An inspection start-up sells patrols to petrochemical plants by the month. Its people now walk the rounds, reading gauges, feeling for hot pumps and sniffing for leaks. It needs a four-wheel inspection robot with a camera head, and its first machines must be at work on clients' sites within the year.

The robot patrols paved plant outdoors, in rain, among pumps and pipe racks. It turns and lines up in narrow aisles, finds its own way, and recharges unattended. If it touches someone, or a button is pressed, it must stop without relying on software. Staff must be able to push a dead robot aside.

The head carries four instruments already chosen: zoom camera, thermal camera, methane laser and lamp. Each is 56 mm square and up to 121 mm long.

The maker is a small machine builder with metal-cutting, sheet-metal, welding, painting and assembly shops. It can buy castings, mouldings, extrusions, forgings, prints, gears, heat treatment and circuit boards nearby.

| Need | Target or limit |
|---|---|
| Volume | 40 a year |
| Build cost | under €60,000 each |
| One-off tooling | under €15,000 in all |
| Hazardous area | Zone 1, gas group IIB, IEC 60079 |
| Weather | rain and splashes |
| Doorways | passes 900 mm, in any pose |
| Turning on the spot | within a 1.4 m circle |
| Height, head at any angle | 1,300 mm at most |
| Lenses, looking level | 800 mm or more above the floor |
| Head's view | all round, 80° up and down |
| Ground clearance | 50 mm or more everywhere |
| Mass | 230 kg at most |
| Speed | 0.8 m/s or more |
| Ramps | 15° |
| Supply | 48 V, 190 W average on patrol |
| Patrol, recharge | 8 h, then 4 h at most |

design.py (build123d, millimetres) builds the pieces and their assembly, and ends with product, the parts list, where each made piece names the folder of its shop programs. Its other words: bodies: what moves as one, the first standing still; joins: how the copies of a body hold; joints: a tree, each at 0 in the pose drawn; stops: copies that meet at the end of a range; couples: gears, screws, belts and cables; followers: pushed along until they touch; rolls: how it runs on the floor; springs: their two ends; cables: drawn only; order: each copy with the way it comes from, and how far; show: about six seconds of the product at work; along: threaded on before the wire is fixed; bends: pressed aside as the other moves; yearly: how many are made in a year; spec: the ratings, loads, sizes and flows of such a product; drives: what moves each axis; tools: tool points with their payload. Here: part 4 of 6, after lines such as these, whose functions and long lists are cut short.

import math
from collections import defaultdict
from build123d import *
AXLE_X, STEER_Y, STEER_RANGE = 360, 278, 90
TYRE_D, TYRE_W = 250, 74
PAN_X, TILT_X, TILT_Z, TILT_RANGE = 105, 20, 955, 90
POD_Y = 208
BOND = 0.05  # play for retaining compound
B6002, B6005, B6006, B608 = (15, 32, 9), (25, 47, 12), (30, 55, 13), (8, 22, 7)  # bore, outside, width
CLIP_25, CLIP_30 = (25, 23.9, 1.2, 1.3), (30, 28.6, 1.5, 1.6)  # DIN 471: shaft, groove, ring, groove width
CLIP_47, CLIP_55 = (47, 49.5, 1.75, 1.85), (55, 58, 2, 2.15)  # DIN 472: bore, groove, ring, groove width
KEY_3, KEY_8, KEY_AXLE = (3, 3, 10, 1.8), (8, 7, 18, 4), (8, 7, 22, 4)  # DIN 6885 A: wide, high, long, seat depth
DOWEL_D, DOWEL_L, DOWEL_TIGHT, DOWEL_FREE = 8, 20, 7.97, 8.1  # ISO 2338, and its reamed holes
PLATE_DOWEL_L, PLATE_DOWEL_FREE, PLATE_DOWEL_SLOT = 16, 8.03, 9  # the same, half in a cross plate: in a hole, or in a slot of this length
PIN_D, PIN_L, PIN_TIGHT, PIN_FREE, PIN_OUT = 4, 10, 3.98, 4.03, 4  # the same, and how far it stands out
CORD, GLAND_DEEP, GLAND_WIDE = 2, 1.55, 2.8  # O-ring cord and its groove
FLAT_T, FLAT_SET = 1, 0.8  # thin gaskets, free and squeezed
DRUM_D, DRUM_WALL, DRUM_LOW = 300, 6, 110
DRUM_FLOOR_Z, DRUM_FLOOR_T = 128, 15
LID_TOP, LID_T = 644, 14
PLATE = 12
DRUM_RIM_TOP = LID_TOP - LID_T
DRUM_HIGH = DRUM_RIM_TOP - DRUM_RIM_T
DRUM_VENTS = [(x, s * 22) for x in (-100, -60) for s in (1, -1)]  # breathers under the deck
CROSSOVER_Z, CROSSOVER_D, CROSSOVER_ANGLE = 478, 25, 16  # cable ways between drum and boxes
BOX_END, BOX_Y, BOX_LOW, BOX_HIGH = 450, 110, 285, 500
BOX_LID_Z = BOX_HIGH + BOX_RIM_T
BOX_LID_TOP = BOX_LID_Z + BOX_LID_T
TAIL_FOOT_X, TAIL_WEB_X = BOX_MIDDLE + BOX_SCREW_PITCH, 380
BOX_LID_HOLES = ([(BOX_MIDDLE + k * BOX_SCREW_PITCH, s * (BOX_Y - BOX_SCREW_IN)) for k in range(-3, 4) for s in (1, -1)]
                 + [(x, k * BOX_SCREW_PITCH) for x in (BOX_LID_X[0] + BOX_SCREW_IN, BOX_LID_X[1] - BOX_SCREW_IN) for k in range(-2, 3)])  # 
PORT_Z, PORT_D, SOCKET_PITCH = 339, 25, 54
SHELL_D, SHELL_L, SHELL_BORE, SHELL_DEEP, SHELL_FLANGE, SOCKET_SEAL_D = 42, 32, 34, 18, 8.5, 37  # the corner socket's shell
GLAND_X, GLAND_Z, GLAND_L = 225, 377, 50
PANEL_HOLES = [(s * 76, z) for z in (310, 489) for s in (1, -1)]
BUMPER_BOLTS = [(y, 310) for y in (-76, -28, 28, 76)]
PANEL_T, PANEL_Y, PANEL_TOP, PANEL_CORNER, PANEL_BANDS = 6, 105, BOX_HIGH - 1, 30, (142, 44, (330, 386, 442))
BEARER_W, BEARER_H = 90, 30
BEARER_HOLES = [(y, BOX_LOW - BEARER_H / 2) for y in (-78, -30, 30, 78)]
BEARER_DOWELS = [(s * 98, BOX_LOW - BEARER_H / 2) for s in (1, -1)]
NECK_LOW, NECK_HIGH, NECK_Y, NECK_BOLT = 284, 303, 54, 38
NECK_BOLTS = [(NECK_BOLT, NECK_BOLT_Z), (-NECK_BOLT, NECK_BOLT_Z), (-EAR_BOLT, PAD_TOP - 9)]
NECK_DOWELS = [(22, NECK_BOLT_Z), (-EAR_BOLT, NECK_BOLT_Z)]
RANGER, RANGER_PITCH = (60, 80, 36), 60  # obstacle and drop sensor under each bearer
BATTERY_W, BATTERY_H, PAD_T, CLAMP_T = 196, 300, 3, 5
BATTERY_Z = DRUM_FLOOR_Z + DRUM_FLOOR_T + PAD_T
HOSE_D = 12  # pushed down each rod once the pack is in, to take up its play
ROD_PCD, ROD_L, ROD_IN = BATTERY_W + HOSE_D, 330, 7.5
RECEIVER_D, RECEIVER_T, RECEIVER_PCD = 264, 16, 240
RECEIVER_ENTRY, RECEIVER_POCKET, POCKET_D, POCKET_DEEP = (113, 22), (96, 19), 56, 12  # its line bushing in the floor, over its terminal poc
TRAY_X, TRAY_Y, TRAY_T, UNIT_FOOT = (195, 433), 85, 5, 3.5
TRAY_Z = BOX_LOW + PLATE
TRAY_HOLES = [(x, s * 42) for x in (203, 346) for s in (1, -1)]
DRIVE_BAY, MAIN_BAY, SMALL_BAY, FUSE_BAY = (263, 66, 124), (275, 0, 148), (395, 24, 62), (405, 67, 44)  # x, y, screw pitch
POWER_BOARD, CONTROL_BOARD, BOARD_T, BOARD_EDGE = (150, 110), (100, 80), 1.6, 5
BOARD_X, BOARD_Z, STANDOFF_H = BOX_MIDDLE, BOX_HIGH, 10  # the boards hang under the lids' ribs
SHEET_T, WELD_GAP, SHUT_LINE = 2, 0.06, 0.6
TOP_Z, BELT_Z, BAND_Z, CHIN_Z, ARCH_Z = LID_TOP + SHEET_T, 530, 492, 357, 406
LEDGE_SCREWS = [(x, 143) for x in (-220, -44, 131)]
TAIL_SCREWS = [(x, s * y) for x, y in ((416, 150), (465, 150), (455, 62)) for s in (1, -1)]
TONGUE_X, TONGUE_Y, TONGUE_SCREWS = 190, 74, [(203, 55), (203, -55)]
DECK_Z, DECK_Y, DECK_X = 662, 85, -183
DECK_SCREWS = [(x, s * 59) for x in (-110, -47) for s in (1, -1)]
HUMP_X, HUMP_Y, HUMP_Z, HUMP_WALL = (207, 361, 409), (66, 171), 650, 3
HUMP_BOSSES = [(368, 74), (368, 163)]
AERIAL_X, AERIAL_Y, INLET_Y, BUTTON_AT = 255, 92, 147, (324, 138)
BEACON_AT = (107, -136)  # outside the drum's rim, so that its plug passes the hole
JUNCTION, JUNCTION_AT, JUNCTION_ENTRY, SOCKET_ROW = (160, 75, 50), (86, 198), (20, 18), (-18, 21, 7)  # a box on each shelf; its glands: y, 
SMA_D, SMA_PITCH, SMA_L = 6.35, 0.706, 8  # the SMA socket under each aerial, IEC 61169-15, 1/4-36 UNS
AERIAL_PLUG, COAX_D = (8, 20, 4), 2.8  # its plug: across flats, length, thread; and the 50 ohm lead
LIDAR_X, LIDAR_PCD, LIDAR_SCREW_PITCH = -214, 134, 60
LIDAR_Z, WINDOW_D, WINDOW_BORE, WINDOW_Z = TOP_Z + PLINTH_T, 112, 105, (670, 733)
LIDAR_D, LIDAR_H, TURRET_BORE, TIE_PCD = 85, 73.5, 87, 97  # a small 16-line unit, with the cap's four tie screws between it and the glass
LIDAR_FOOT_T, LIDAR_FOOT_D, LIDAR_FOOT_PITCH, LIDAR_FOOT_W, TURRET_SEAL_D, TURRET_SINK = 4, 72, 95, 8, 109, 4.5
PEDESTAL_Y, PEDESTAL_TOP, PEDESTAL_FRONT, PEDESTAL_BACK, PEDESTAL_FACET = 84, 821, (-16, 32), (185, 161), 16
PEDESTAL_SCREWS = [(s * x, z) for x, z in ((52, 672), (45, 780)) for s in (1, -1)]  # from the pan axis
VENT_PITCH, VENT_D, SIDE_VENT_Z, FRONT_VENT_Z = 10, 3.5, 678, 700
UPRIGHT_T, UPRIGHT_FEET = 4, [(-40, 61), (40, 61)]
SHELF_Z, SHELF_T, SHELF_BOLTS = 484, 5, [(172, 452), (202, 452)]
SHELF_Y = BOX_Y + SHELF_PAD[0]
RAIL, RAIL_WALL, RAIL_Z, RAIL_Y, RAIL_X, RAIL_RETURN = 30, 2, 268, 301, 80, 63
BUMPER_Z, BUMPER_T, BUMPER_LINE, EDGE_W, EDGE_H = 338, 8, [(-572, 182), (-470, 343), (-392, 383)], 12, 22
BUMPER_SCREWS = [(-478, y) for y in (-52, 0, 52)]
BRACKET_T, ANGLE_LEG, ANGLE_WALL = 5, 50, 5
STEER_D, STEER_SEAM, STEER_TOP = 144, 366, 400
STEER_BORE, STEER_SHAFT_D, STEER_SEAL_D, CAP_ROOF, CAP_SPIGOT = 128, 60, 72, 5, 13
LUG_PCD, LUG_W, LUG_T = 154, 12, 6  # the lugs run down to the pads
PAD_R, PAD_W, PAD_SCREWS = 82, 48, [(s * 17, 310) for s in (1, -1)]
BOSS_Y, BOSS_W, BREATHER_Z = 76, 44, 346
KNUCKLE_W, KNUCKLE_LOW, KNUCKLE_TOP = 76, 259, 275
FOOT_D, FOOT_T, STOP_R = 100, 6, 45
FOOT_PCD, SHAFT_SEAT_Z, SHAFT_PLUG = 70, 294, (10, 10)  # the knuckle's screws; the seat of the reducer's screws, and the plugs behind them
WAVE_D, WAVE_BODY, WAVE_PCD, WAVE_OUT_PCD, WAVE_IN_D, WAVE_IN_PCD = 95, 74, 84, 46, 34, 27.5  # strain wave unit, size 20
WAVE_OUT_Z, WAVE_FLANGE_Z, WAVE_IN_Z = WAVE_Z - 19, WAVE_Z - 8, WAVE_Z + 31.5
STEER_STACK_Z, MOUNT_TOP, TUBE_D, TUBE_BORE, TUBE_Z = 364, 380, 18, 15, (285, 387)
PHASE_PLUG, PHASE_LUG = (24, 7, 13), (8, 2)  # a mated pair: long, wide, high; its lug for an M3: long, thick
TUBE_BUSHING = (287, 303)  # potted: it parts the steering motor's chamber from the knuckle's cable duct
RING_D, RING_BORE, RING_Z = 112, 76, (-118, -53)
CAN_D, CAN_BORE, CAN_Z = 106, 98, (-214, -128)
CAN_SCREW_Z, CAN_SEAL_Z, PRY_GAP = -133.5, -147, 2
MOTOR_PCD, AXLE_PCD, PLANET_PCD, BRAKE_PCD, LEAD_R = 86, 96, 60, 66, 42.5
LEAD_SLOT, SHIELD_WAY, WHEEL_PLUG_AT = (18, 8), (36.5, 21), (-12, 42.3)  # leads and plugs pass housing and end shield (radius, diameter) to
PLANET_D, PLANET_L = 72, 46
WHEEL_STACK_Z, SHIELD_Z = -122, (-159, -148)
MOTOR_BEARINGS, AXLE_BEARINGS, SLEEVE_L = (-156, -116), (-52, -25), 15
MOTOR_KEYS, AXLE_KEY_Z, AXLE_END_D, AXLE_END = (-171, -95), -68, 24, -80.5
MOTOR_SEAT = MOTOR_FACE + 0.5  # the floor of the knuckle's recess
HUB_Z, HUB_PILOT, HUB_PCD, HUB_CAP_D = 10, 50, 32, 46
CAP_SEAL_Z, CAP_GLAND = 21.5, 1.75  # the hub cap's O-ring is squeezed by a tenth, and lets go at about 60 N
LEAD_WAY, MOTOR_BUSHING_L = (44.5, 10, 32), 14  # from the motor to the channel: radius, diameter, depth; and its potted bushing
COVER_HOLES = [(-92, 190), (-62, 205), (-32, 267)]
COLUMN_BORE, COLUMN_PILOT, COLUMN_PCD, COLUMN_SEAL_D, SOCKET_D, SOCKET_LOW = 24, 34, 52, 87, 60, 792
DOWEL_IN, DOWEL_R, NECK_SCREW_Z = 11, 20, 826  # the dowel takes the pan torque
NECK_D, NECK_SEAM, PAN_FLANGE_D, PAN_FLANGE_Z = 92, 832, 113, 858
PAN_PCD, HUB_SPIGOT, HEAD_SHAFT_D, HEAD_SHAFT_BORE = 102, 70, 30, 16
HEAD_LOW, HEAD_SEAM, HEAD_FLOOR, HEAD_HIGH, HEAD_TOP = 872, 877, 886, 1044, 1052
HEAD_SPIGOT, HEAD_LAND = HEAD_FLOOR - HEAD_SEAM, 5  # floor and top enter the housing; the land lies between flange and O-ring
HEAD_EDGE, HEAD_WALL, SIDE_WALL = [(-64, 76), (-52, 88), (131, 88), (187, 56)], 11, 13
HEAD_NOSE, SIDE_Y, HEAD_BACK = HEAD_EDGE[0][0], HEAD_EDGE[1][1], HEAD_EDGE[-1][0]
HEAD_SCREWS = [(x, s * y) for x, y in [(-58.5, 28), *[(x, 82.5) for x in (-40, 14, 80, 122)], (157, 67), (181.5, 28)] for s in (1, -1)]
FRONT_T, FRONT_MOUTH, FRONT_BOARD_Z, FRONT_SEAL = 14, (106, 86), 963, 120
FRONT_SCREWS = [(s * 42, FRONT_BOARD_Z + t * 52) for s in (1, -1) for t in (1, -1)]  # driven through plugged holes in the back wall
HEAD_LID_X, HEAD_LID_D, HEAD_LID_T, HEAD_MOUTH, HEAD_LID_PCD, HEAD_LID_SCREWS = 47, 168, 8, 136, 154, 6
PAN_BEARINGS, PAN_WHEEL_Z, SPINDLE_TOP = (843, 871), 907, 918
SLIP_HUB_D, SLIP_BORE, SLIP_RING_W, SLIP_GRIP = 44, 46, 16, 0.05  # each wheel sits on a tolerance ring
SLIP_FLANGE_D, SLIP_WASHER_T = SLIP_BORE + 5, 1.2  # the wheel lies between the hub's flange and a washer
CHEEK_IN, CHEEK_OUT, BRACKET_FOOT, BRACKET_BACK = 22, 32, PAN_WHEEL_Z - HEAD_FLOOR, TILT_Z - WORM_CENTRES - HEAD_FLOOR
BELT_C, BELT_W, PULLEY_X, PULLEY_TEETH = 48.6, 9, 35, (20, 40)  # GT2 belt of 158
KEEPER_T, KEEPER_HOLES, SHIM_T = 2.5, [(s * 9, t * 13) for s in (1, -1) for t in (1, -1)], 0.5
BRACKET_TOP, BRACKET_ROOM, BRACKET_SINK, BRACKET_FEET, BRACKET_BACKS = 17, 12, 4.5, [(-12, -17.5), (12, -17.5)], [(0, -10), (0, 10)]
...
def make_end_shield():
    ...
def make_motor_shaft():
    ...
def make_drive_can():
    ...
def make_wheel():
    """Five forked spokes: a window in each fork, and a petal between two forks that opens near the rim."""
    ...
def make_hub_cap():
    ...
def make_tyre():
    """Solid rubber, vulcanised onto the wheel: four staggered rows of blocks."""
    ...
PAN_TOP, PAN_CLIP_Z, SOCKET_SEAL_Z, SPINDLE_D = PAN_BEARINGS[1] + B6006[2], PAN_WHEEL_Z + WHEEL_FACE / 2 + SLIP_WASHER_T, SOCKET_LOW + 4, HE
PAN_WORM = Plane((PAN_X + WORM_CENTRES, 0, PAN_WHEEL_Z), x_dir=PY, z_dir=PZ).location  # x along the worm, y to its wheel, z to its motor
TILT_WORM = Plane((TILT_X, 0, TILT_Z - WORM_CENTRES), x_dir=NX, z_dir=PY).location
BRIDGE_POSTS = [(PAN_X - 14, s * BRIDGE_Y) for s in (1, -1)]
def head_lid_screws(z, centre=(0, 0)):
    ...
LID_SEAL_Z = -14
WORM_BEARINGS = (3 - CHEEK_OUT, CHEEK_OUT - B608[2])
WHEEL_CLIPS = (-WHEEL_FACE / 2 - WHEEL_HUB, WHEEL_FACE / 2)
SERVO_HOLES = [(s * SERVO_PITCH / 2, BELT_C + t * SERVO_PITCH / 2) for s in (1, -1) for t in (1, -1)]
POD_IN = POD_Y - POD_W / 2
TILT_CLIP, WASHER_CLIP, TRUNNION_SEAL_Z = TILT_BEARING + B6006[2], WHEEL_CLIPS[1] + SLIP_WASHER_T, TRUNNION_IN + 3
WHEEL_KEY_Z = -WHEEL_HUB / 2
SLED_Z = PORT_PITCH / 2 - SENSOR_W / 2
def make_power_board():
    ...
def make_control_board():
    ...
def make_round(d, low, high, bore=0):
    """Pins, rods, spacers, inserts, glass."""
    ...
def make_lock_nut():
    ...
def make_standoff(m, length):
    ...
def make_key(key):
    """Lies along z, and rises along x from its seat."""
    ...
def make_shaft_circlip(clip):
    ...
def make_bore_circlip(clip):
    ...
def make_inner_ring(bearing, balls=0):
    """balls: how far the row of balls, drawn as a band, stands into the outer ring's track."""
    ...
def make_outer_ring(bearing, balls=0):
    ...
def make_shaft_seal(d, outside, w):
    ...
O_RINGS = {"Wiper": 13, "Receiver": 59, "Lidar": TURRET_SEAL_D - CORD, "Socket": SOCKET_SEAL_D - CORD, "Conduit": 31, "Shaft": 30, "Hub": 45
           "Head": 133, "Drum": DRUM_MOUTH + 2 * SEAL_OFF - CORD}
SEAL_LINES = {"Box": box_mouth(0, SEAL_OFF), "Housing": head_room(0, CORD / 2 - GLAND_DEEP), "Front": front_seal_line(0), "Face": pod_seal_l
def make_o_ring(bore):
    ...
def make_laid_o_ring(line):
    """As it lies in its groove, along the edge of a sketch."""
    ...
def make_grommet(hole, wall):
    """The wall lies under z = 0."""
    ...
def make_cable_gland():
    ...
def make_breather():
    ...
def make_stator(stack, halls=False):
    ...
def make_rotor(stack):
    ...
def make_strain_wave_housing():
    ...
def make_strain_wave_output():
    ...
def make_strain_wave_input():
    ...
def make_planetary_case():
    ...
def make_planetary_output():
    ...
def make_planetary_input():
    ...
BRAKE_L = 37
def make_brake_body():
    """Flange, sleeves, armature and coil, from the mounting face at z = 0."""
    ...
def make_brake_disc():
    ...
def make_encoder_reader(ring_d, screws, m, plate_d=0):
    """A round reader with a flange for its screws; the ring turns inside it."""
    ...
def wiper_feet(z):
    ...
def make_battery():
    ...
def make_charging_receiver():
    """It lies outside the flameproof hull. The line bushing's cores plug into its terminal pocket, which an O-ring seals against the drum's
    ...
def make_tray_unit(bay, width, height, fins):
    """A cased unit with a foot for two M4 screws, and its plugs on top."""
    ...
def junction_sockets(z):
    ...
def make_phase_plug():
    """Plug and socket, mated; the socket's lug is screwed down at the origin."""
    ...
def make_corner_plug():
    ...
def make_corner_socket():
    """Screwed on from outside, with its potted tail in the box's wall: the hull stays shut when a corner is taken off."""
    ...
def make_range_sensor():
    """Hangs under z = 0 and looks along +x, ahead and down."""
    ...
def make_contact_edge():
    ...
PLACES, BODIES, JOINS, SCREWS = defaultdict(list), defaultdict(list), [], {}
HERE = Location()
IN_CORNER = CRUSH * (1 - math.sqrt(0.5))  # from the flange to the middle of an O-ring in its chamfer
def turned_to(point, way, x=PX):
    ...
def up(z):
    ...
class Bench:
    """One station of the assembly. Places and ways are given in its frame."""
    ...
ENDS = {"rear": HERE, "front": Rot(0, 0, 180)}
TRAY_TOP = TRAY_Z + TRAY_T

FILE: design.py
TRAY_UNITS = {"Servo drive": (DRIVE_BAY, 38, 95, 7), "Computer": (MAIN_BAY, 72, 120, 9), "Converter": (MAIN_BAY, 72, 60, 9), "Radio and switch": (SMALL_BAY, 44, 90, 0),
              "Inertial and gas unit": (SMALL_BAY, 44, 70, 0), "Main contactor": (SMALL_BAY, 44, 80, 0), "Safety relay": (SMALL_BAY, 44, 100, 0),
              "Fuse box": (FUSE_BAY, 32, 45, 0), "Stop contactor": (FUSE_BAY, 32, 60, 0), "Barrier": (FUSE_BAY, 32, 85, 0), "Release pack": (FUSE_BAY, 39, 120, 0), "Head switch": (SWITCH_BAY, 36, 18, 0)}
TRAY_LOADS = {"rear": [("Servo drive", 1), ("Servo drive", -1), ("Computer", 0), ("Radio and switch", -1), ("Inertial and gas unit", 1), ("Barrier", 1), ("Release pack", -1)],
              "front": [("Servo drive", 1), ("Servo drive", -1), ("Converter", 0), ("Main contactor", 1), ("Safety relay", -1), ("Fuse box", 1), ("Stop contactor", -1)]}


def weld_hull(bench):
    shell = bench.put("Drum shell")
    bench.put("Drum floor", up(DRUM_FLOOR_Z), NZ, 50, weld=shell)
    bench.put("Drum rim", up(DRUM_HIGH), weld=shell)
    for frame in ENDS.values():
        box = bench.at(frame)
        floor = box.put("Box floor", up(BOX_LOW), PX, weld=shell)
        sides = [box.put(name, Pos(0, s * (BOX_Y - PLATE / 2), 0), PX, 360, weld=[shell, floor]) for name, s in (("Box side", 1), ("Mirrored box side", -1))]
        for side, s in zip(sides, (1, -1)):
            box.put("Shelf pad", turned_to((0, s * BOX_Y, SHELF_BOLTS[0][1]), (0, s, 0)), (0, s, 0), 30, weld=side)
        end = box.put("Box end", Pos(BOX_END, 0, 0), PX, weld=sides + [floor])
        box.put("Box rim", up(BOX_HIGH), PX, 360, weld=sides + [shell, end])
        box.put("Bearer", Pos(AXLE_X, 0, 0), NZ, weld=sides)


def press_dowels(bench, points, into):
    """Half their length into both faces of a bearer or a steering housing."""
    for s in (1, -1):
        JOINS.extend([dowel, into, "press"] for dowel in bench.several("Plate dowel", at_x(s * (BEARER_W - PLATE_DOWEL_L) / 2, points), (s, 0, 0), PLATE_DOWEL_L))


def fill_drum(bench):
    floor, top = DRUM_FLOOR_Z + DRUM_FLOOR_T, BATTERY_Z + BATTERY_H
    for point, way in CROSSOVERS:
        bench.put("Drum grommet", facing(point, way), way, 12, snap="Drum shell-1")
    bench.several("Cable gland", at_z(floor, [RECEIVER_ENTRY]), PZ, 15)
    receiver = bench.aside(up(DRUM_FLOOR_Z))
    receiver.put("Charging receiver")
    receiver.put("Receiver O-ring", Pos(*RECEIVER_POCKET, -GLAND_DEEP / 2), PZ, 25)
    bench.fit(receiver, "charging receiver", NZ, 50)
    bench.screws("Cap", 5, 16, circle_of(RECEIVER_PCD, 4, DRUM_FLOOR_Z - RECEIVER_T + 8, 45), NZ)
    bench.put("Battery pad", up(floor), PZ, 500, glue="Drum floor-1")
    bench.several("Battery rod", circle_of(ROD_PCD, 4, floor - ROD_IN + ROD_L), PZ, 500)
    bench.put("Battery", up(BATTERY_Z), PZ, 500)
    bench.several("Rod hose", circle_of(ROD_PCD, 4, floor), PZ, 500)
    bench.put("Battery clamp", up(top), PZ, 200)
    bench.several("Lock nut", circle_of(ROD_PCD, 4, top + CLAMP_T), PZ, 20)


def fill_box(box, end):
    for s in (1, -1):
        box.several("Cable gland", [(GLAND_X, s * BOX_Y, GLAND_Z)], (0, s, 0), 15)
        socket = box.at(turned_to((AXLE_X, s * BOX_Y, PORT_Z), (0, s, 0), (s, 0, 0)))
        sealed = socket.aside()
        sealed.put("Corner socket")
        sealed.put("Socket O-ring", up(GLAND_DEEP / 2), NZ, 20)
        socket.fit(sealed, f"{end} socket {2 - (s > 0)}", PZ, 30)
        socket.screws("Cap", 4, 14, circle_of(SOCKET_PITCH, 2, SHELL_FLANGE), PZ)
    box.put("Range sensor", Pos(AXLE_X, 0, BOX_LOW - BEARER_H), NZ, 40)
    box.at(Pos(AXLE_X, 0, 0)).screws("Cap", 5, 45, ranger_screws(BOX_LOW - BEARER_H - RANGER[2]), NZ)
    tray = box.aside()
    tray.put("Tray", up(TRAY_Z))
    for name, side in TRAY_LOADS[end]:
        bay = TRAY_UNITS[name][0]
        tray.put(name, Pos(bay[0], side * bay[1], TRAY_TOP), PZ, 150)
        tray.screws("Cap", 4, 8, at_z(TRAY_TOP + UNIT_FOOT, bay_holes(bay, side)), PZ)
    return tray


def close_box(box, end):
    box.put("Box O-ring", up(BOX_LID_Z - GLAND_DEEP / 2), travel=20)
    lid = box.aside()
    lid.put("Box lid", up(BOX_LID_Z))
    lid.at(turned_to((BOARD_X, 0, BOARD_Z), NZ)).board(*(("Power board", POWER_BOARD) if end == "front" else ("Control board", CONTROL_BOARD)))
    box.fit(lid, f"{end} lid", PZ, 70)
    feet = [p for p in BOX_LID_HOLES if p[0] == TAIL_FOOT_X and end == "rear"]
    box.screws("Cap", 6, 20, at_z(BOX_LID_TOP, [p for p in BOX_LID_HOLES if p not in feet]), PZ)
    if feet:
        box.put("Tail bracket")
        box.screws("Cap", 6, 25, at_z(BOX_LID_TOP + BRACKET_T, feet), PZ)


# ---------------------------------------------------------------- corners
CORNERS = {"front left": (-1, -1), "front right": (-1, 1), "rear left": (1, -1), "rear right": (1, 1)}
WHEEL_FRAME = turned_to((0, 0, TYRE_D / 2), PY)
BRAKE_FRAME = turned_to((0, 0, SHIELD_Z[0]), NZ)
STEER_PLUG_FRAME = Rot(0, 0, STEER_PLUG_ANGLE) * turned_to((WAVE_PCD / 2, 0, MOUNT_TOP), PZ, PY)
WHEEL_PLUG_FRAME = turned_to((*WHEEL_PLUG_AT, SHIELD_Z[0]), NZ)
CONDUIT_FRAME = turned_to((0, BOX_Y - STEER_Y, PORT_Z), PY, PZ)


def corner_frame(corner):
    sx, sy = CORNERS[corner]
    return Pos(sx * AXLE_X, sy * STEER_Y, 0) * Rot(0, 0, 90 - 90 * sy)


def fit_phase_plug(bench):
    bench.put("Phase plug", travel=20)
    bench.screws("Cap", 3, 8, [(0, 0, PHASE_LUG[1])], PZ)


def build_steering(bench, corner):
    knuckle, rotor = f"{corner} knuckle", f"{corner} steering rotor"
    housing = bench.put("Steering housing")
    bench.put("Flameproof sleeve", up(NECK_LOW + 9), PZ, 80, press=housing)
    bench.put("Steering seal", up(NECK_LOW + 0.5), NZ, 20, press=housing)
    bench.put("Dowel pin", Pos(0, STOP_R, NECK_LOW - 8), NZ, 20, press=housing)
    press_dowels(bench, NECK_DOWELS, housing)
    for s in (1, -1):
        bench.several("Breather", [(s * STEER_D / 2, 0, BREATHER_Z)], (s, 0, 0), 12)
    for pad in PADS:
        plate = bench.at(pad.location)
        plate.put("Pad cover", travel=15)
        plate.screws("Button", 3, 8, at_z(SHEET_T, PAD_SCREWS), PZ)
    tube = bench.at(CONDUIT_FRAME)
    conduit = tube.put("Conduit", way=NZ, travel=20, press=housing)
    tube.put("Conduit O-ring", up(CONDUIT_SEAL_Z + GLAND_WIDE / 2), NZ, 20)
    tube.put("Corner plug", up(CONDUIT_END), NZ, 35, glue=conduit)
    bench.unit({"Strain wave housing": "frame", "Strain wave output": knuckle, "Strain wave input": rotor})
    mount = bench.put("Motor mount")
    bench.screws("Cap", 3, 45, circle_of(WAVE_PCD, 12, MOUNT_TOP - 22), PZ)
    spinner = bench.at(body=rotor)
    hub = spinner.put("Rotor hub", travel=40)
    spinner.screws("Cap", 3, 8, circle_of(WAVE_IN_PCD, 3, WAVE_IN_Z + 4), PZ)
    spinner.put("Steering rotor", up(STEER_STACK_Z), PZ, 30, glue=hub)
    bench.put("Steering stator", up(STEER_STACK_Z), PZ, 30, glue=mount)
    fit_phase_plug(bench.at(STEER_PLUG_FRAME))
    swivel = bench.at(body=knuckle)
    pinned = swivel.aside()
    shaft = pinned.put("Steering shaft")
    for at, z, way in ((STEER_PIN, WAVE_OUT_Z + PIN_OUT - PIN_L, PZ), (KNUCKLE_PIN, KNUCKLE_TOP - PIN_OUT, NZ)):
        pinned.put("Pin", Pos(*at, z), way, 15, press=shaft)
    swivel.fit(pinned, f"{corner} steering shaft", NZ, 50)
    swivel.screws("Cap", 4, 20, at_z(SHAFT_SEAT_Z, WAVE_BOLTS), NZ, sunk_by=SHAFT_SEAT_Z - KNUCKLE_TOP)
    swivel.screws("Set", *SHAFT_PLUG, at_z(KNUCKLE_TOP + 0.2, WAVE_BOLTS), NZ)
    liner = swivel.put("Cable tube", travel=110, glue=shaft)
    swivel.put("Tube bushing", travel=110, glue=liner)
    arm = swivel.put("Knuckle", way=NZ, travel=30)
    swivel.at(WHEEL_FRAME).put("Motor bushing", Pos(0, -LEAD_WAY[0], MOTOR_SEAT), NZ, 35, glue=arm)
    swivel.screws("Cap", 5, 22, at_z(KNUCKLE_LOW, KNUCKLE_BOLTS), NZ)
    _, ring = bench.unit({"Steering encoder": "frame", "Steering encoder ring": knuckle}, up(MOUNT_TOP), PZ, 20)
    JOINS.append([ring, liner, "glue"])
    bench.screws("Cap", 3, 8, circle_of(WAVE_PCD, 2, MOUNT_TOP + 2, 15), PZ)
    cap = bench.aside()
    cap.put("Steering cap")
    cap.put("Steering O-ring", up(CAP_GROOVE_Z + GLAND_WIDE / 2), NZ, 15)
    bench.fit(cap, f"{corner} steering cap", PZ, 40)
    bench.screws("Cap", 4, 16, at_z(STEER_SEAM + LUG_T, LUGS), PZ)

def build_wheel_drive(bench, corner):
    knuckle, wheel, rotor = [f"{corner} {part}" for part in ("knuckle", "wheel", "wheel rotor")]
    gear = bench.aside()
    housing = gear.put("Axle housing")
    gear.put("Axle O-ring", up(RING_Z[1] - IN_CORNER), NZ, 10)
    gear.bearing(6005, up(AXLE_BEARINGS[0]), PZ, 55, wheel, knuckle)
    gear.put("Axle sleeve", up(AXLE_BEARINGS[1] - SLEEVE_L), PZ, 45, glue=housing)
    gear.bearing(6005, up(AXLE_BEARINGS[1]), PZ, 30, wheel, knuckle)
    gear.put("Bore circlip 47", up(AXLE_CLIP), PZ, 20)
    gear.put("Axle seal", turned_to((0, 0, -3.5), NZ), PZ, 15, press=housing)
    gear.put("Axle", travel=80, body=wheel)
    gear.put("Shaft circlip 25", up(AXLE_BEARINGS[0] - CLIP_25[2]), NZ, 35, wheel)
    for frame in ENDS.values():
        gear.at(frame).put("Key 8x7x22", Pos(AXLE_END_D / 2 - KEY_AXLE[3], 0, AXLE_KEY_Z), PX, 8, wheel)
    gear.unit({"Planetary case": knuckle, "Planetary output": wheel, "Planetary input": rotor}, HERE, NZ, 30)
    gear.screws("Cap", 5, 45, circle_of(PLANET_PCD, 4, PLANET_Z - PLANET_L + 9), NZ)
    bench.fit(gear, f"{corner} axle", PZ, 70)
    bench.screws("Cap", 6, 25, circle_of(AXLE_PCD, 4, -41, 45), PZ)

    armature = bench.aside(body=rotor)
    shaft = armature.put("Motor shaft")
    armature.put("Wheel rotor", up(WHEEL_STACK_Z - 18), NZ, 95, glue=shaft)
    for z in MOTOR_KEYS:
        armature.put("Key 3x3x10", Pos(5 - KEY_3[3], 0, z), PX, 8)
    motor = bench.aside()
    housing = motor.put("Motor housing")
    motor.put("Motor O-ring", up(RING_Z[0] - GLAND_DEEP / 2), PZ, 20)
    motor.bearing(6002, up(MOTOR_BEARINGS[1]), NZ, 50, rotor, knuckle)
    motor.put("Wheel stator", up(WHEEL_STACK_Z - 18), NZ, 40, glue=housing)
    motor.fit(armature, f"{corner} armature", NZ, 70)
    shield = bench.aside()
    shield.put("End shield")
    shield.bearing(6002, up(MOTOR_BEARINGS[0]), PZ, 20, rotor, knuckle)
    motor.fit(shield, f"{corner} end shield", NZ, 70)
    bench.fit(motor, f"{corner} motor", NZ, 40)
    bench.screws("Cap", 5, 65, circle_of(MOTOR_PCD, 4, SHIELD_Z[0], 45), NZ)
    fit_phase_plug(bench.at(WHEEL_PLUG_FRAME))

    brake = bench.at(BRAKE_FRAME)
    brake.unit({"Brake": knuckle, "Brake disc": rotor}, travel=55)
    _, ring = brake.unit({"Motor encoder": knuckle, "Motor encoder ring": rotor}, up(BRAKE_L), PZ, 20)
    JOINS.append([ring, shaft, "glue"])
    brake.screws("Cap", 4, 45, circle_of(BRAKE_PCD, 3, BRAKE_L + 2, 270), PZ)
    can = bench.aside()
    can.put("Drive can")
    can.put("Can O-ring", up(CAN_SEAL_Z + GLAND_WIDE / 2), PZ, 25)
    bench.fit(can, f"{corner} can", NZ, 90)
    for point, way in can_screws(CAN_D):
        bench.screws("Button", 4, 10, [point], way)

    rim = bench.aside(body=wheel)
    disc_copy = rim.put("Wheel")
    rim.put("Tyre", overmould=disc_copy)
    bench.fit(rim, f"{corner} wheel", PZ, 80)
    hub = bench.at(body=wheel)
    hub.screws("Cap", 6, 14, circle_of(HUB_PCD, 6, HUB_Z + 8), PZ)
    grip = hub.put("Hub O-ring", up(CAP_SEAL_Z + GLAND_WIDE / 2), PZ, 20)
    hub.put("Hub cap", travel=15, press=grip)


def mount_corner(bench, corner):
    module = bench.aside(corner_frame(corner))
    build_steering(module, corner)
    swivel = module.at(body=f"{corner} knuckle")
    build_wheel_drive(swivel.at(WHEEL_FRAME), corner)
    swivel.put("Knuckle gasket", Pos(KNUCKLE_W / 2, 0, 0), PX, 20)
    swivel.put("Knuckle cover", Pos(KNUCKLE_W / 2 + FLAT_SET, 0, 0), PX, 20)
    swivel.screws("Button", 3, 8, at_x(KNUCKLE_W / 2 + FLAT_SET + SHEET_T, COVER_HOLES), PX)
    bench.at(corner_frame(corner)).fit(module, f"{corner} corner", PY, 260)


def clamp_corners(box):
    """The corners are plugged in first and hang in their conduits; the plates then close on the dowels of bearer and necks, which take a knock past the conduits."""
    for s in (1, -1):
        box.put("Cross plate", Pos(AXLE_X + s * (BEARER_W + PLATE) / 2, 0, 0), (s, 0, 0), 135)
        box.after_move(NZ, 220)
        face = AXLE_X + s * (BEARER_W / 2 + PLATE)
        box.screws("Cap", 8, 25, at_x(face, on_necks(NECK_BOLTS)), (s, 0, 0), sunk_by=15)
        box.after_move(PZ, 340)
        box.screws("Cap", 8, 30, at_x(face, BEARER_HOLES), (s, 0, 0))


# ---------------------------------------------------------------- bumper, rails and covers
def mount_bumper(bench):
    bench.put("Bumper angle", Pos(-BOX_END, 0, BUMPER_Z) * Rot(0, 180, 0), NX)
    bench.screws("Cap", 6, 12, at_x(-BOX_END - ANGLE_WALL, BUMPER_BOLTS), NX)
    bumper = bench.aside()
    plate = bumper.put("Bumper plate", up(BUMPER_Z))
    strip = bumper.put("Bumper strip", way=NX, travel=200, weld=plate)
    bumper.put("Contact edge", way=NX, travel=200, glue=strip)
    bench.fit(bumper, "bumper", NX, 200)
    bench.put("Nose bracket")
    bench.screws("Cap", 6, 20, at_z(BUMPER_Z + BUMPER_T + BRACKET_T, BUMPER_SCREWS), PZ)
    bench.put("Rear panel", Pos(BOX_END, 0, 0), PX)
    bench.screws("Button", 6, 12, at_x(BOX_END + PANEL_T, PANEL_HOLES), PX)


def mount_rail(bench, side):
    rail = bench.aside()
    shelf, posts, returns = rail.put("Side shelf"), [], []
    for s in (1, -1):
        run = Vector(s, -1, 0).normalized()
        corner = Vector(s * RAIL_X, RAIL_Y, RAIL_Z)
        posts.append(rail.put("Rail post", turned_to(corner + run * (RAIL_RETURN + RAIL / 2) - Vector(0, 0, RAIL / 2), run, PZ), NZ, weld=shelf))
        returns.append(rail.put("Rail return", turned_to(corner, (0, 0, s), run), NZ, weld=posts[-1]))
    rail.put("Rail bar", Pos(0, RAIL_Y, RAIL_Z), NZ, weld=returns)
    bench.fit(rail, f"{side} rail", PY, 260)
    bench.screws("Cap", 5, 12, [(s * x, SHELF_Y + SHELF_T, z) for x, z in SHELF_BOLTS for s in (1, -1)], PY)


# The right box takes the intrinsically safe circuits, the left one the others. Sockets are listed from the tail, where a hand comes in.
FIELD_LEADS = {1: ["Emergency stop", "Gas inlet", "Microphone", "Contact edge"],
               -1: ["Key switch", "Beacon", "Left speaker", "Right speaker", "Rear range sensor", "Lidar", "Front range sensor"]}
AERIAL_PLUG_Z = LID_TOP - LID_T - SMA_L + AERIAL_PLUG[2]


def junction_frame(side):
    return Pos(JUNCTION_AT[0], side * JUNCTION_AT[1], SHELF_Z) * Rot(0, 0, 90 - 90 * side)


def field_sockets(side, z):
    return dict(zip(FIELD_LEADS[side], junction_sockets(z)[::side]))


def mount_junction_box(bench, side):
    box = bench.at(junction_frame(side))
    box.put("Junction box", way=PY, travel=150)
    box.screws("Cap", 5, 8, [(s * JUNCTION_AT[0], 0, 3) for s in (1, -1)], PZ)
    box.several("Field plug", field_sockets(side, JUNCTION[2]).values(), PZ, 12)
    for spare in junction_sockets(JUNCTION[2])[::side][len(FIELD_LEADS[side]):]:
        box.put("Socket cap", Pos(*spare), travel=12)


def close_drum(bench):
    bench.put("Drum O-ring", up(DRUM_RIM_TOP - GLAND_DEEP / 2), travel=20)
    lid = bench.aside()
    plate = lid.put("Drum lid", up(LID_TOP))
    JOINS.extend([grommet, plate, "snap"] for grommet in lid.several("Lid grommet", at_z(LID_TOP, SPEAKER_LEADS), PZ, 25))
    lid.several("Breather", at_z(LID_TOP, DRUM_VENTS), PZ, 12)
    column = lid.aside(Pos(PAN_X, 0, 0))
    post = column.put("Column")
    column.put("Neck socket", up(SOCKET_LOW), PZ, 70, glue=post)
    column.put("Spindle O-ring", up(SOCKET_SEAL_Z + GLAND_WIDE / 2), PZ, 45)
    column.put("Column O-ring", up(LID_TOP + GLAND_DEEP / 2), NZ, 15)
    lid.fit(column, "column", PZ, 100)
    lid.screws("Cap", 8, 30, circle_of(COLUMN_PCD, 4, LID_TOP - LID_T, 45, (PAN_X, 0)), NZ)
    bench.fit(lid, "drum lid", PZ, 100)
    bench.screws("Countersunk", 6, 25, drum_screws(LID_TOP), PZ)
    for frame in ENDS.values():
        side = bench.at(Pos(PAN_X, 0, 0) * frame)
        upright = side.put("Pedestal upright", travel=200)
        side.screws("Cap", 5, 10, at_z(LID_TOP + UPRIGHT_T, UPRIGHT_FEET), PZ)
        side.put("Speaker", facing((0, PEDESTAL_Y - SHEET_T - UPRIGHT_T, SIDE_VENT_Z + 4), NY), PZ, 170, glue=upright)


def mount_covers(bench):
    hood = bench.aside()
    bonnet = hood.put("Bonnet")
    nose = hood.put("Nose", way=NZ, weld=bonnet)
    hood.put("Chin", way=NZ, weld=nose)
    bench.fit(hood, "hood", (CHIN_WAY[2], 0, -CHIN_WAY[0]), 300)
    bench.screws("Button", 5, 8, NOSE_SCREWS, CHIN_WAY)
    for side, s in (("Right", 1), ("Left", -1)):
        panel, on_side = bench.aside(), lambda points: [(x, s * y, z) for x, y, z in points]
        skin = panel.put(f"{side} side cover")
        panel.put(f"{side} tail cheek", way=(1, 0, -1), weld=skin)
        bench.fit(panel, f"{side.lower()} side", (1, s, 0), 400)
        bench.screws("Button", 5, 8, on_side(at_z(TOP_Z, LEDGE_SCREWS)), PZ)
        bench.screws("Button", 5, 8, on_side(WING_SCREWS), on_side([SIDE_WAY])[0])
    bench.put("Beacon", Pos(*BEACON_AT, TOP_Z), travel=20)

    pedestal = bench.aside()
    shell = pedestal.put("Pedestal shell")
    pedestal.put("Microphone", facing(*sunk([(pedestal_x(PEDESTAL_FRONT, FRONT_VENT_Z), 0, FRONT_VENT_Z)], PEDESTAL_WAY, SHEET_T), -Vector(PEDESTAL_WAY)), PX, glue=shell)
    pedestal.put("Pedestal back", way=(1, 0, 1), weld=shell)
    bench.fit(pedestal, "pedestal", PZ, 200)
    for s in (1, -1):
        bench.screws("Button", 4, 6, [(PAN_X + x, s * PEDESTAL_Y, z) for x, z in PEDESTAL_SCREWS], (0, s, 0))

    bench.several("Deck spacer", at_z(LID_TOP, DECK_SCREWS), PZ, 30)
    bench.put("Deck", way=(-1, 0, 2), travel=60)
    bench.screws("Button", 4, 25, at_z(DECK_Z, DECK_SCREWS), PZ)
    mast = bench.at(Pos(LIDAR_X, 0, 0))
    turret, scanner, dome = mast.aside(), mast.aside(up(LIDAR_Z)), mast.aside()
    turret.put("Lidar plinth", up(TOP_Z))
    turret.several("Cable gland", [(0, 0, TOP_Z)], NZ, 15)
    turret.put("Lidar O-ring", up(LIDAR_Z - GLAND_DEEP / 2), travel=20)
    scanner.put("Lidar foot")
    scanner.put("Lidar", up(LIDAR_FOOT_T))
    scanner.screws("Countersunk", 4, 10, circle_of(LIDAR_SCREW_PITCH, 2, 0, 90), NZ)
    turret.fit(scanner, "scanner", PZ, 30)
    turret.screws("Cap", 3, 10, circle_of(LIDAR_FOOT_PITCH, 2, LIDAR_Z + LIDAR_FOOT_T), PZ)
    base = dome.put("Lidar base")
    window = dome.put("Lidar window", up(WINDOW_Z[0]), glue=base)
    dome.put("Lidar cap", glue=window)
    dome.screws("Cap", 4, 75, circle_of(TIE_PCD, 4, LIDAR_Z + TURRET_SINK, 45), NZ, sunk_by=TURRET_SINK)
    turret.fit(dome, "lidar dome", PZ, 100)
    turret.screws("Cap", 4, 16, circle_of(LIDAR_PCD, 4, TOP_Z + TURRET_SINK), NZ, sunk_by=TURRET_SINK)
    mast.fit(turret, "lidar", PZ, 100)
    mast.screws("Cap", 4, 30, circle_of(LIDAR_PCD, 4, 672 - TURRET_SINK, 45), PZ)

    bench.several("Aerial", at_z(LID_TOP, both_sides([(AERIAL_X, AERIAL_Y)])), PZ, 30)
    bench.several("Aerial plug", at_z(AERIAL_PLUG_Z, both_sides([(AERIAL_X, AERIAL_Y)])), NZ, 8)
    bench.after_move(PX, 250)

    tail = bench.aside()
    deck = tail.put("Tail deck")
    for side, s, button in (("Right", 1, "Emergency stop"), ("Left", -1, "Key switch")):
        hump, bosses = bench.aside(), on_tail([(x, s * y) for x, y in HUMP_BOSSES])
        housing = hump.put(f"{side} rear housing")
        # The inserts are melted in
        JOINS.extend([insert, housing, "press"] for insert in hump.several("Threaded insert", bosses, tuple(-Vector(TAIL_WAY)), 10))
        hump.put(button, Pos(BUTTON_AT[0], s * BUTTON_AT[1], HUMP_Z), travel=40)
        hump.put("Panel nut", turned_to((BUTTON_AT[0], s * BUTTON_AT[1], HUMP_Z - HUMP_WALL), NZ), NZ, 40)
        tail.fit(hump, f"{side.lower()} rear housing", PZ, 100)
        tail.screws("Cap", 3, 8, sunk(bosses, TAIL_WAY, SHEET_T), tuple(-Vector(TAIL_WAY)))
    bench.fit(tail, "tail", PZ, 100)
    bench.screws("Button", 4, 6, on_tail(TAIL_SCREWS), TAIL_WAY)
    bench.screws("Button", 4, 10, at_z(TOP_Z, TONGUE_SCREWS), PZ)
    bench.put("Gas inlet", Pos(AERIAL_X, INLET_Y, LID_TOP), travel=30)


# ---------------------------------------------------------------- head
PAN_FRAME = Pos(PAN_X, 0, 0)
TILT_FRAME = turned_to((TILT_X, 0, TILT_Z), NY)
WORM_FRAMES = {"pan": PAN_WORM, "tilt": TILT_WORM}
WIPER_FRAME = turned_to((FACE_POCKET_X, -WIPER_AT[0], WIPER_AT[1]), NX, PY) * Rot(0, 0, WIPER_PARK)
PORT_GLASS = {(1, 1): ("Window", "Window ring"), (1, -1): ("Germanium window", "Thermal ring"), (-1, 1): ("Window", "Window ring"), (-1, -1): ("Wiped window", "Window ring")}
PORT_SENSORS = {(1, 1): "Laser gas detector", (1, -1): "Thermal camera", (-1, 1): "Lamp", (-1, -1): "Zoom camera"}


def along_worm(x, z=0):
    return turned_to((x, 0, z), PX, NY)


def fit_pulley(bench, name, flat):
    bench.put(name, travel=25)
    bench.screws("Set", 3, 5, [(flat + 5, 0, 3.5)], PX)


def fit_worm(bench, axis):
    worm = f"{axis} worm"
    bench.put("Shim ring", along_worm(WORM_BEARINGS[0] - SHIM_T), PX, 70)  # picked to take up the worm's end play
    shaft = bench.aside(body=worm)
    shaft.put("Worm", along_worm(0))
    for x, way in zip(WORM_BEARINGS, (NX, PX)):
        shaft.bearing(608, along_worm(x), way, 35, worm, "head")
    bench.fit(shaft, worm, PX, 70)
    bench.put("Bearing keeper", Pos(CHEEK_OUT, 0, 0), PX, 30)
    bench.screws("Cap", 3, 8, at_x(CHEEK_OUT + KEEPER_T, KEEPER_HOLES), PX)
    fit_pulley(bench.at(along_worm(PULLEY_X) * Rot(0, 0, 180), worm), "Worm pulley", 3.5)


def fit_servo(bench, axis):
    bench.unit({"Head servo": "head", "Head servo rotor": f"{axis} rotor"}, along_worm(CHEEK_IN, BELT_C), NX, 40)
    bench.screws("Cap", 3, 14, at_x(CHEEK_OUT, SERVO_HOLES), PX)
    fit_pulley(bench.at(along_worm(PULLEY_X, BELT_C), f"{axis} rotor"), "Motor pulley", 2)


def mount_worm_drive(head, axis):
    """What covers the bracket's screws follows them: the servo for pan, the worm for tilt."""
    bracket, bench = head.aside(WORM_FRAMES[axis]), head.at(WORM_FRAMES[axis])
    bracket.put("Worm bracket")
    if axis == "pan":
        fit_worm(bracket, axis)
        head.fit(bracket, "pan drive", PX, 60)
        bench.screws("Cap", 5, 45, at_z(BRACKET_TOP, BRACKET_FEET), PZ)
        fit_servo(bench, axis)
    else:
        fit_servo(bracket, axis)
        head.fit(bracket, "tilt drive", PZ, 60)
        bench.screws("Cap", 5, 14, at_y(-BRACKET_ROOM - BRACKET_SINK, BRACKET_BACKS), PY, sunk_by=BRACKET_SINK)
        fit_worm(bench, axis)
    bench.put("Timing belt", turned_to((PULLEY_X + 8.5, 0, 0), PX, PY), PX, 20)


def build_worm_wheel(bench):
    wheel = bench.aside()
    hub = wheel.put("Slip hub")
    ring = wheel.put("Tolerance ring", up(WHEEL_CLIPS[1] - SLIP_RING_W - 1), PZ, 25, press=hub)
    wheel.put("Worm wheel", travel=25, press=ring)
    return wheel


def build_head(bench):
    pan, head = bench.at(PAN_FRAME), bench.at(body="head")
    spindle = pan.put("Pan spindle")
    pan.put("Dowel pin", Pos(0, DOWEL_R, SOCKET_LOW + DOWEL_IN - DOWEL_L), NZ, 20, press=spindle)
    pan.put("Neck plug", up(SOCKET_LOW), NZ, 25, glue=spindle)
    hub = pan.aside(body="head")
    ring = hub.put("Pan hub")
    hub.put("Spigot O-ring", up(HEAD_LOW + IN_CORNER), PZ, 20)
    hub.bearing(6006, up(PAN_BEARINGS[1]), NZ, 60, "frame", "head")
    hub.put("Pan sleeve", up(PAN_BEARINGS[1] - SLEEVE_L), NZ, 45, glue=ring)
    hub.bearing(6006, up(PAN_BEARINGS[0]), NZ, 30, "frame", "head")
    hub.put("Bore circlip 55", up(PAN_BEARINGS[0] - CLIP_55[2]), NZ, 20)
    hub.put("Pan seal", up(NECK_SEAM + 2), NZ, 15, press=ring)
    pan.fit(hub, "pan hub", PZ, 90)
    pan.put("Shaft circlip 30", up(PAN_TOP), PZ, 40, snap=spindle)
    head.put("Head floor")
    head.put("Housing O-ring", up(HEAD_SEAM + HEAD_LAND + GLAND_WIDE / 2), PZ, 15)
    head.screws("Cap", 5, 20, circle_of(PAN_PCD, 6, PAN_FLANGE_Z, 30, (PAN_X, 0)), NZ)
    pan.unit({"Head encoder": "head", "Head encoder ring": "frame"}, up(HEAD_FLOOR), PZ, 40)
    JOINS.append(["Head encoder ring-1", spindle, "glue"])
    head.screws("Cap", 3, 8, circle_of(ENCODER_PITCH, 2, HEAD_FLOOR + 2, 90, (PAN_X, 0)), PZ)
    seat = HEAD_SHAFT_D / 2 - KEY_8[3]
    pan.put("Key 8x7x18", Pos(seat, 0, PAN_WHEEL_Z + WHEEL_KEY_Z), PX, 10)
    pan.fit(build_worm_wheel(pan.at(up(PAN_WHEEL_Z))), "pan wheel", PZ, 30)
    pan.put("Slip washer", up(PAN_CLIP_Z - SLIP_WASHER_T), PZ, 10)
    pan.put("Shaft circlip 30", up(PAN_CLIP_Z), PZ, 10)
    for axis in WORM_FRAMES:
        mount_worm_drive(head, axis)
    head.several("Bridge standoff", at_z(HEAD_FLOOR, BRIDGE_POSTS), PZ, 20)
    top = HEAD_FLOOR + BRIDGE_H
    head.put("Slip ring bridge", Pos(PAN_X, 0, top))
    head.screws("Cap", 4, 8, at_z(top + 3, BRIDGE_POSTS), PZ)
    pan.unit({"Slip ring": "head", "Slip ring core": "frame"}, up(SPINDLE_TOP), PZ, 40)
    JOINS.append(["Slip ring core-1", spindle, "glue"])
    head.screws("Cap", 3, 6, circle_of(SLIP_PITCH, 2, top + 5.5, 90, (PAN_X, 0)), PZ)

    head.put("Head switch", Pos(SWITCH_BAY[0], -SWITCH_BAY[1], HEAD_FLOOR), travel=40)
    head.screws("Cap", 4, 8, at_z(HEAD_FLOOR + UNIT_FOOT, bay_holes(SWITCH_BAY, -1)), PZ)

    case, front = head.aside(), head.aside()
    case.put("Head housing")
    front.put("Head front")
    front.put("Front O-ring", Pos(HEAD_NOSE - GLAND_DEEP / 2, 0, 0), PX, 10)
    front.at(turned_to((HEAD_NOSE, 0, FRONT_BOARD_Z), PX, PY)).board("Control board", CONTROL_BOARD)
    case.fit(front, "head front", NX, 40)
    case.screws("Cap", 4, 18, at_x(HEAD_NOSE + HEAD_WALL, FRONT_SCREWS), PX)
    case.screws("Set", 8, 10, at_x(HEAD_BACK, FRONT_SCREWS), PX)
    head.fit(case, "head housing", PZ, 120)
    head.screws("Cap", 4, 16, at_z(HEAD_LOW, HEAD_SCREWS), NZ)

    tilt = bench.at(TILT_FRAME, "pods")
    tilt.fit(build_worm_wheel(tilt), "tilt wheel", PY, 150)
    shaft = tilt.aside()
    shaft.put("Tilt shaft")
    shaft.put("Key 8x7x18", Pos(seat, 0, WHEEL_KEY_Z), PX, 10)
    tilt.fit(shaft, "tilt shaft", PZ, 260)
    tilt.put("Shaft circlip 30", up(WHEEL_CLIPS[0] - CLIP_30[2]), NZ, 150)
    tilt.put("Slip washer", up(WHEEL_CLIPS[1]), PZ, 160)
    tilt.put("Shaft circlip 30", up(WASHER_CLIP), PZ, 160)
    for side, frame in (("left", HERE), ("right", Rot(180, 0, 0))):
        end = tilt.at(frame)
        stub = end.aside(body="head")
        trunnion = stub.put("Trunnion")
        stub.put("Trunnion O-ring", up(TRUNNION_SEAL_Z + GLAND_WIDE / 2), NZ, 15)
        stub.put("Pin", Pos(-TILT_STOP_R, 0, TRUNNION_END + PIN_OUT - PIN_L), PZ, 15, press=trunnion)
        stub.bearing(6006, up(TILT_BEARING), PZ, 30, "pods", "head")
        if side == "left":
            inside = stub.at(turned_to((0, 0, TRUNNION_IN), NZ))
            inside.unit({"Head encoder": "head", "Head encoder ring": "pods"}, travel=20)
            JOINS.append(["Head encoder ring-2", "Tilt shaft-1", "glue"])
            inside.screws("Cap", 3, 8, circle_of(ENCODER_PITCH, 2, 2, 90), PZ)
        end.fit(stub, f"{side} trunnion", PZ, 90)
        end.at(body="head").screws("Cap", 4, 12, circle_of(TRUNNION_PCD, 4, SIDE_Y + 6, 45), PZ)
        end.put("Shaft circlip 30", up(TILT_CLIP), PZ, 60, snap="Tilt shaft-1")
        end.put("Tilt seal", turned_to((0, 0, TRUNNION_END - 1), NZ), PZ, 55, "head", press=trunnion)
        end.put("Key 8x7x18", Pos(seat, 0, POD_KEY_Y), PX, 10)
        end.put("Tilt socket", up(TILT_SHAFT_END), PZ, TILT_SOCKET_L + 5, glue="Tilt shaft-1")
    roof = head.aside()
    roof.put("Head top")
    roof.put("Housing O-ring", up(HEAD_HIGH - HEAD_LAND - GLAND_WIDE / 2), NZ, 15)
    head.fit(roof, "head top", PZ, 30)
    head.screws("Cap", 4, 12, at_z(HEAD_TOP - 4.2, HEAD_SCREWS), PZ)
    lid = head.aside(Pos(HEAD_LID_X, 0, HEAD_TOP))
    lid.put("Head lid")
    lid.put("Head O-ring", up(LID_SEAL_Z + GLAND_WIDE / 2), NZ, 15)
    head.fit(lid, "head lid", PZ, 30)
    head.screws("Countersunk", 4, 16, head_lid_screws(HEAD_TOP + HEAD_LID_T, (HEAD_LID_X, 0)), PZ)


def fit_wiper_arm(bench):
    (_, width, levels), fork = WIPER_HUB, bench.aside()
    hub = fork.put("Wiper hub")
    fork.put("Wiper spring", Pos(0, SPRING_Y, SPRING_Z[0]), PZ, 20)
    arm = fork.aside(body="wiper arm")
    arm.put("Wiper arm")
    arm.put("Wiper blade", Pos(0, WIPER_L, WIPER_GLASS), NZ, 20)
    arm.screws("Cap", 3, 8, [(0, WIPER_L, WIPER_GLASS + BLADE_H + ARM_H)], PZ)
    fork.fit(arm, "wiper arm", PZ, 20)
    fork.put("Wiper pin", facing((-width / 2, *ARM_PIVOT), PX), PX, 20, press=hub)
    bench.fit(fork, "wiper", PZ, 20)
    bench.screws("Set", 3, 5, [(-6.5, 0, sum(levels) / 2)], NX)


def mount_pod(bench, side, s):
    """The empty pod goes on the shaft and is plugged in through its open front; the face plate then brings the sensors."""
    pod, hub_frame = bench.at(Pos(TILT_X, s * POD_Y, TILT_Z)), TILT_FRAME * Rot(90 + 90 * s, 0, 0)
    shell = pod.aside()
    shell.put(f"{side} pod")
    hub = Bench(hub_frame, "pods", shell.steps)
    hub.put("Shaft O-ring", up(POD_IN + POD_SEAT + GLAND_WIDE / 2), NZ, 15)
    hub.put("Pod hub", way=NZ, travel=20)
    hub.screws("Cap", 5, 25, circle_of(POD_PCD, 4, TRUNNION_END + 15, 45), NZ)
    bench.fit(shell, f"{side.lower()} pod", (0, s, 0), 55)
    bench.screws("Cap", 6, 20, [(TILT_X, s * POD_KEY_Y, TILT_Z + TRUNNION_D / 2 - CROSS_SINK)], PZ)
    bench.at(hub_frame).put("Pod plug", up(TILT_SHAFT_END), PZ, 12, press=f"Tilt socket-{1 + (s > 0)}")
    bench.after_move(NX, 100)
    pod.put("Face O-ring", Pos(POD_SEAM + GLAND_DEEP / 2, 0, 0) * Rot(0, 0, 90 - 90 * s), NX, 20)
    face = pod.aside()
    plate = face.put(f"{side} face plate")
    for level in (1, -1):
        frame, under = Pos(FACE_POCKET_X, 0, 0) * Rot(90 - 90 * level, 0, 0), SLED_Z - SLED_T
        sled = face.aside(frame)
        sled.put("Camera sled")
        sled.put(PORT_SENSORS[s, level], up(SLED_Z))
        if level < 0:
            sled.put("Pod switch", turned_to((0, 0, under), NZ), NZ, 20)
        sled.screws("Cap", 4, 8 if level > 0 else 12, [(x, 0, under - 3 * (level < 0)) for x in SENSOR_SCREWS], NZ)
        face.fit(sled, PORT_SENSORS[s, level].lower(), PX, 60)
        face.at(frame).screws("Cap", 4, 8, at_x(SLED_T, SLED_SCREWS), PX)
    if s < 0:
        motor = face.at(WIPER_FRAME)
        geared = motor.aside()
        geared.unit({"Wiper motor": "pods", "Wiper shaft": "wiper"})
        geared.put("Wiper O-ring", up(-GLAND_DEEP / 2), PZ, 40)
        motor.fit(geared, "wiper motor", NZ, 40)
        motor.screws("Cap", 3, 8, wiper_feet(-WIPER_FLANGE), NZ)
    ear = face.at(turned_to((FACE_X, s * EAR_AT[0], EAR_AT[1]), NX, PY))
    ear.put("Ear sensor", up(-EAR_SEAT_DEEP - EAR_SENSOR_L), PZ, 30, glue=plate)
    ear.put("Ear window", up(-EAR_SEAT_DEEP), PZ, 20, glue=plate)
    ear.put("Ear ring", travel=20)
    pod.fit(face, f"{side.lower()} face", NX, 120)
    pod.screws("Cap", 6, 35, at_x(FACE_X + FACE_SINK, FACE_SCREWS), NX)
    for level in (1, -1):
        glass, ring = PORT_GLASS[s, level]
        port = pod.at(turned_to((FACE_X, 0, level * PORT_PITCH / 2), NX, PY))
        port.put(glass, up(-FLAT_SET), travel=25, glue=plate)
        port.put("Window gasket", up(-FLAT_SET), travel=25)
        port.put(ring, travel=25)
        port.screws("Cap", 3, 10, circle_of(PORT_PCD, 6, PORT_RING_T - 3.5), PZ)
        back = turned_to((POD_BACK, 0, level * PORT_PITCH / 2), PX, PY)
        lid = pod.aside(back)
        lid.put("Rear cover")
        lid.put("Pod O-ring", up(REAR_SEAL_Z + GLAND_WIDE / 2), NZ, 15)
        pod.fit(lid, f"{PORT_SENSORS[s, level].lower()} cover", PX, 30)
        pod.at(back).screws("Cap", 3, 10, circle_of(PORT_PCD, 6, REAR_COVER_T - 3.2), PZ)
    if s < 0:
        fit_wiper_arm(pod.at(WIPER_FRAME, "wiper"))

def lay_out():
    line = Bench()
    weld_hull(line)
    for n, frame in enumerate(ENDS.values(), 1):
        press_dowels(line.at(frame * Pos(AXLE_X, 0, 0)), BEARER_DOWELS, f"Bearer-{n}")
    fill_drum(line)
    for end, frame in ENDS.items():
        box = line.at(frame)
        box.fit(fill_box(box, end), f"{end} tray", PZ, 240)
        box.screws("Cap", 4, 10, at_z(TRAY_TOP, TRAY_HOLES), PZ)
        close_box(box, end)
    for corner in CORNERS:
        mount_corner(line, corner)
    for frame in ENDS.values():
        clamp_corners(line.at(frame))
    mount_bumper(line)
    for side, frame in zip(("right", "left"), ENDS.values()):
        mount_rail(line.at(frame), side)
    for side in FIELD_LEADS:
        mount_junction_box(line, side)
    close_drum(line)
    mount_covers(line)
    head = line.aside()
    build_head(head)
    line.fit(head, "head", PZ, 60)
    for point, way in radial(NECK_D, 4, NECK_SCREW_Z, 45):
        line.at(PAN_FRAME).screws("Countersunk", 4, 25, [point], way)
    for side, s in (("Right", 1), ("Left", -1)):
        mount_pod(line.at(body="pods"), side, s)
    return line.steps


ORDER = lay_out()


def placed(name, piece):
    return [place * piece for place in PLACES[name]]


if __name__ == "__main__":
    assembly = Compound(children=[
        *placed("Drum shell", make_drum_shell()),  # Drum shell
        *placed("Drum floor", make_drum_floor()),  # Drum floor
        *placed("Drum rim", make_drum_rim()),  # Drum rim
        *placed("Box floor", make_box_floor()),  # Box floor
        *placed("Box side", make_box_side()),  # Box side
        *placed("Mirrored box side", make_mirrored_box_side()),  # Mirrored box side
        *placed("Shelf pad", make_shelf_pad()),  # Shelf pad
        *placed("Box end", make_box_end()),  # Box end
        *placed("Box rim", make_box_rim()),  # Box rim
        *placed("Bearer", make_bearer()),  # Bearer
        *placed("Plate dowel", make_round(DOWEL_D, 0, PLATE_DOWEL_L)),  # Plate dowel
        *placed("Drum grommet", make_grommet(CROSSOVER_D, DRUM_WALL + 0.7)),  # Drum grommet
        *placed("Charging receiver", make_charging_receiver()),  # Charging receiver
        *placed("Receiver O-ring", make_o_ring(O_RINGS["Receiver"])),  # Receiver O-ring
        *placed("Battery pad", make_battery_pad()),  # Battery pad
        *placed("Battery rod", make_round(8, -ROD_L, 0)),  # Battery rod
        *placed("Battery", make_battery()),  # Battery
        *placed("Battery clamp", make_battery_clamp()),  # Battery clamp
        *placed("Rod hose", make_round(HOSE_D, 0, PAD_T + BATTERY_H, 8)),  # Rod hose
        *placed("Lock nut", make_lock_nut()),  # Lock nut
        *placed("Cable gland", make_cable_gland()),  # Cable gland
        *placed("Corner socket", make_corner_socket()),  # Corner socket
        *placed("Socket O-ring", make_o_ring(O_RINGS["Socket"])),  # Socket O-ring
        *placed("Range sensor", make_range_sensor()),  # Range sensor
        *placed("Tray", make_tray()),  # Tray
        *placed("Servo drive", make_tray_unit(*TRAY_UNITS["Servo drive"])),  # Servo drive
        *placed("Computer", make_tray_unit(*TRAY_UNITS["Computer"])),  # Computer
        *placed("Radio and switch", make_tray_unit(*TRAY_UNITS["Radio and switch"])),  # Radio and switch
        *placed("Inertial and gas unit", make_tray_unit(*TRAY_UNITS["Inertial and gas unit"])),  # Inertial and gas unit
        *placed("Barrier", make_tray_unit(*TRAY_UNITS["Barrier"])),  # Barrier
        *placed("Release pack", make_tray_unit(*TRAY_UNITS["Release pack"])),  # Release pack
        *placed("Box O-ring", make_laid_o_ring(SEAL_LINES["Box"])),  # Box O-ring
        *placed("Box lid", make_box_lid()),  # Box lid
        *placed("Board standoff", make_standoff(3, STANDOFF_H)),  # Board standoff
        *placed("Control board", make_control_board()),  # Control board
        *placed("Tail bracket", make_tail_bracket()),  # Tail bracket
        *placed("Cross plate", make_cross_plate()),  # Cross plate
        *placed("Converter", make_tray_unit(*TRAY_UNITS["Converter"])),  # Converter
        *placed("Main contactor", make_tray_unit(*TRAY_UNITS["Main contactor"])),  # Main contactor
        *placed("Safety relay", make_tray_unit(*TRAY_UNITS["Safety relay"])),  # Safety relay
        *placed("Fuse box", make_tray_unit(*TRAY_UNITS["Fuse box"])),  # Fuse box
        *placed("Stop contactor", make_tray_unit(*TRAY_UNITS["Stop contactor"])),  # Stop contactor
        *placed("Power board", make_power_board()),  # Power board
        *placed("Steering housing", make_steering_housing()),  # Steering housing
        *placed("Flameproof sleeve", make_flameproof_sleeve()),  # Flameproof sleeve
        *placed("Steering seal", make_shaft_seal(STEER_SHAFT_D, STEER_SEAL_D, 8)),  # Steering seal
        *placed("Dowel pin", make_round(DOWEL_D, 0, DOWEL_L)),  # Dowel pin
        *placed("Breather", make_breather()),  # Breather
        *placed("Pad cover", make_pad_cover()),  # Pad cover
        *placed("Conduit", make_conduit()),  # Conduit
        *placed("Conduit O-ring", make_o_ring(O_RINGS["Conduit"])),  # Conduit O-ring
        *placed("Corner plug", make_corner_plug()),  # Corner plug
        *placed("Strain wave housing", make_strain_wave_housing()),  # Strain wave housing
        *placed("Strain wave output", make_strain_wave_output()),  # Strain wave output
        *placed("Strain wave input", make_strain_wave_input()),  # Strain wave input
        *placed("Motor mount", make_motor_mount()),  # Motor mount
        *placed("Rotor hub", make_rotor_hub()),  # Rotor hub
        *placed("Steering rotor", make_rotor(10)),  # Steering rotor
        *placed("Steering stator", make_stator(10, halls=True)),  # Steering stator
        *placed("Phase plug", make_phase_plug()),  # Phase plug
        *placed("Steering shaft", make_steering_shaft()),  # Steering shaft
        *placed("Pin", make_round(PIN_D, 0, PIN_L)),  # Pin
        *placed("Cable tube", make_cable_tube()),  # Cable tube
        *placed("Tube bushing", make_round(TUBE_BORE - BOND, *TUBE_BUSHING)),  # Tube bushing
        *placed("Knuckle", make_knuckle()),  # Knuckle
        *placed("Motor bushing", make_round(LEAD_WAY[1] - BOND, 0, MOTOR_BUSHING_L)),  # Motor bushing
        *placed("Steering encoder", make_encoder_reader(ENCODER_D, circle_of(WAVE_PCD, 2, 0, 15), 3)),  # Steering encoder
        *placed("Steering encoder ring", make_round(ENCODER_D, 0.3, ENCODER_T - 0.5, TUBE_D + BOND)),  # Steering encoder ring
        *placed("Steering cap", make_steering_cap()),  # Steering cap
        *placed("Steering O-ring", make_o_ring(O_RINGS["Steering"])),  # Steering O-ring
        *placed("Axle housing", make_axle_housing()),  # Axle housing
        *placed("Axle O-ring", make_o_ring(O_RINGS["Axle"])),  # Axle O-ring
        *placed("Bore circlip 47", make_bore_circlip(CLIP_47)),  # Bore circlip 47
        *placed("Bearing 6005 inner ring", make_inner_ring(B6005)),  # Bearing 6005 inner ring
        *placed("Bearing 6005 outer ring", make_outer_ring(B6005)),  # Bearing 6005 outer ring
        *placed("Axle sleeve", make_axle_sleeve()),  # Axle sleeve
        *placed("Axle seal", make_shaft_seal(30, B6005[1], 7)),  # Axle seal
        *placed("Axle", make_axle()),  # Axle
        *placed("Shaft circlip 25", make_shaft_circlip(CLIP_25)),  # Shaft circlip 25
        *placed("Key 8x7x22", make_key(KEY_AXLE)),  # Key 8x7x22
        *placed("Planetary case", make_planetary_case()),  # Planetary case
        *placed("Planetary output", make_planetary_output()),  # Planetary output
        *placed("Planetary input", make_planetary_input()),  # Planetary input
        *placed("Motor shaft", make_motor_shaft()),  # Motor shaft
        *placed("Wheel rotor", make_rotor(18)),  # Wheel rotor
        *placed("Key 3x3x10", make_key(KEY_3)),  # Key 3x3x10
        *placed("Motor housing", make_motor_housing()),  # Motor housing
        *placed("Can O-ring", make_o_ring(O_RINGS["Can"])),  # Can O-ring
        *placed("Motor O-ring", make_o_ring(O_RINGS["Motor"])),  # Motor O-ring
        *placed("Bearing 6002 inner ring", make_inner_ring(B6002)),  # Bearing 6002 inner ring
        *placed("Bearing 6002 outer ring", make_outer_ring(B6002)),  # Bearing 6002 outer ring
        *placed("Wheel stator", make_stator(18)),  # Wheel stator
        *placed("End shield", make_end_shield()),  # End shield
        *placed("Brake", make_brake_body()),  # Brake
        *placed("Brake disc", make_brake_disc()),  # Brake disc
        *placed("Motor encoder", make_encoder_reader(MOTOR_ENCODER_D, circle_of(BRAKE_PCD, 3, 0, 270), 4, 76)),  # Motor encoder
        *placed("Motor encoder ring", make_round(MOTOR_ENCODER_D, 0.3, ENCODER_T - 0.5, 10 + BOND)),  # Motor encoder ring
        *placed("Drive can", make_drive_can()),  # Drive can
        *placed("Wheel", make_wheel()),  # Wheel
        *placed("Tyre", make_tyre()),  # Tyre
        *placed("Hub O-ring", make_o_ring(O_RINGS["Hub"])),  # Hub O-ring
        *placed("Hub cap", make_hub_cap()),  # Hub cap
        *placed("Knuckle gasket", make_knuckle_gasket()),  # Knuckle gasket
        *placed("Knuckle cover", make_knuckle_cover()),  # Knuckle cover
        *placed("Bumper angle", make_bumper_angle()),  # Bumper angle
        *placed("Bumper plate", make_bumper_plate()),  # Bumper plate
        *placed("Bumper strip", make_bumper_strip()),  # Bumper strip
        *placed("Contact edge", make_contact_edge()),  # Contact edge
        *placed("Nose bracket", make_nose_bracket()),  # Nose bracket
        *placed("Rear panel", make_rear_panel()),  # Rear panel
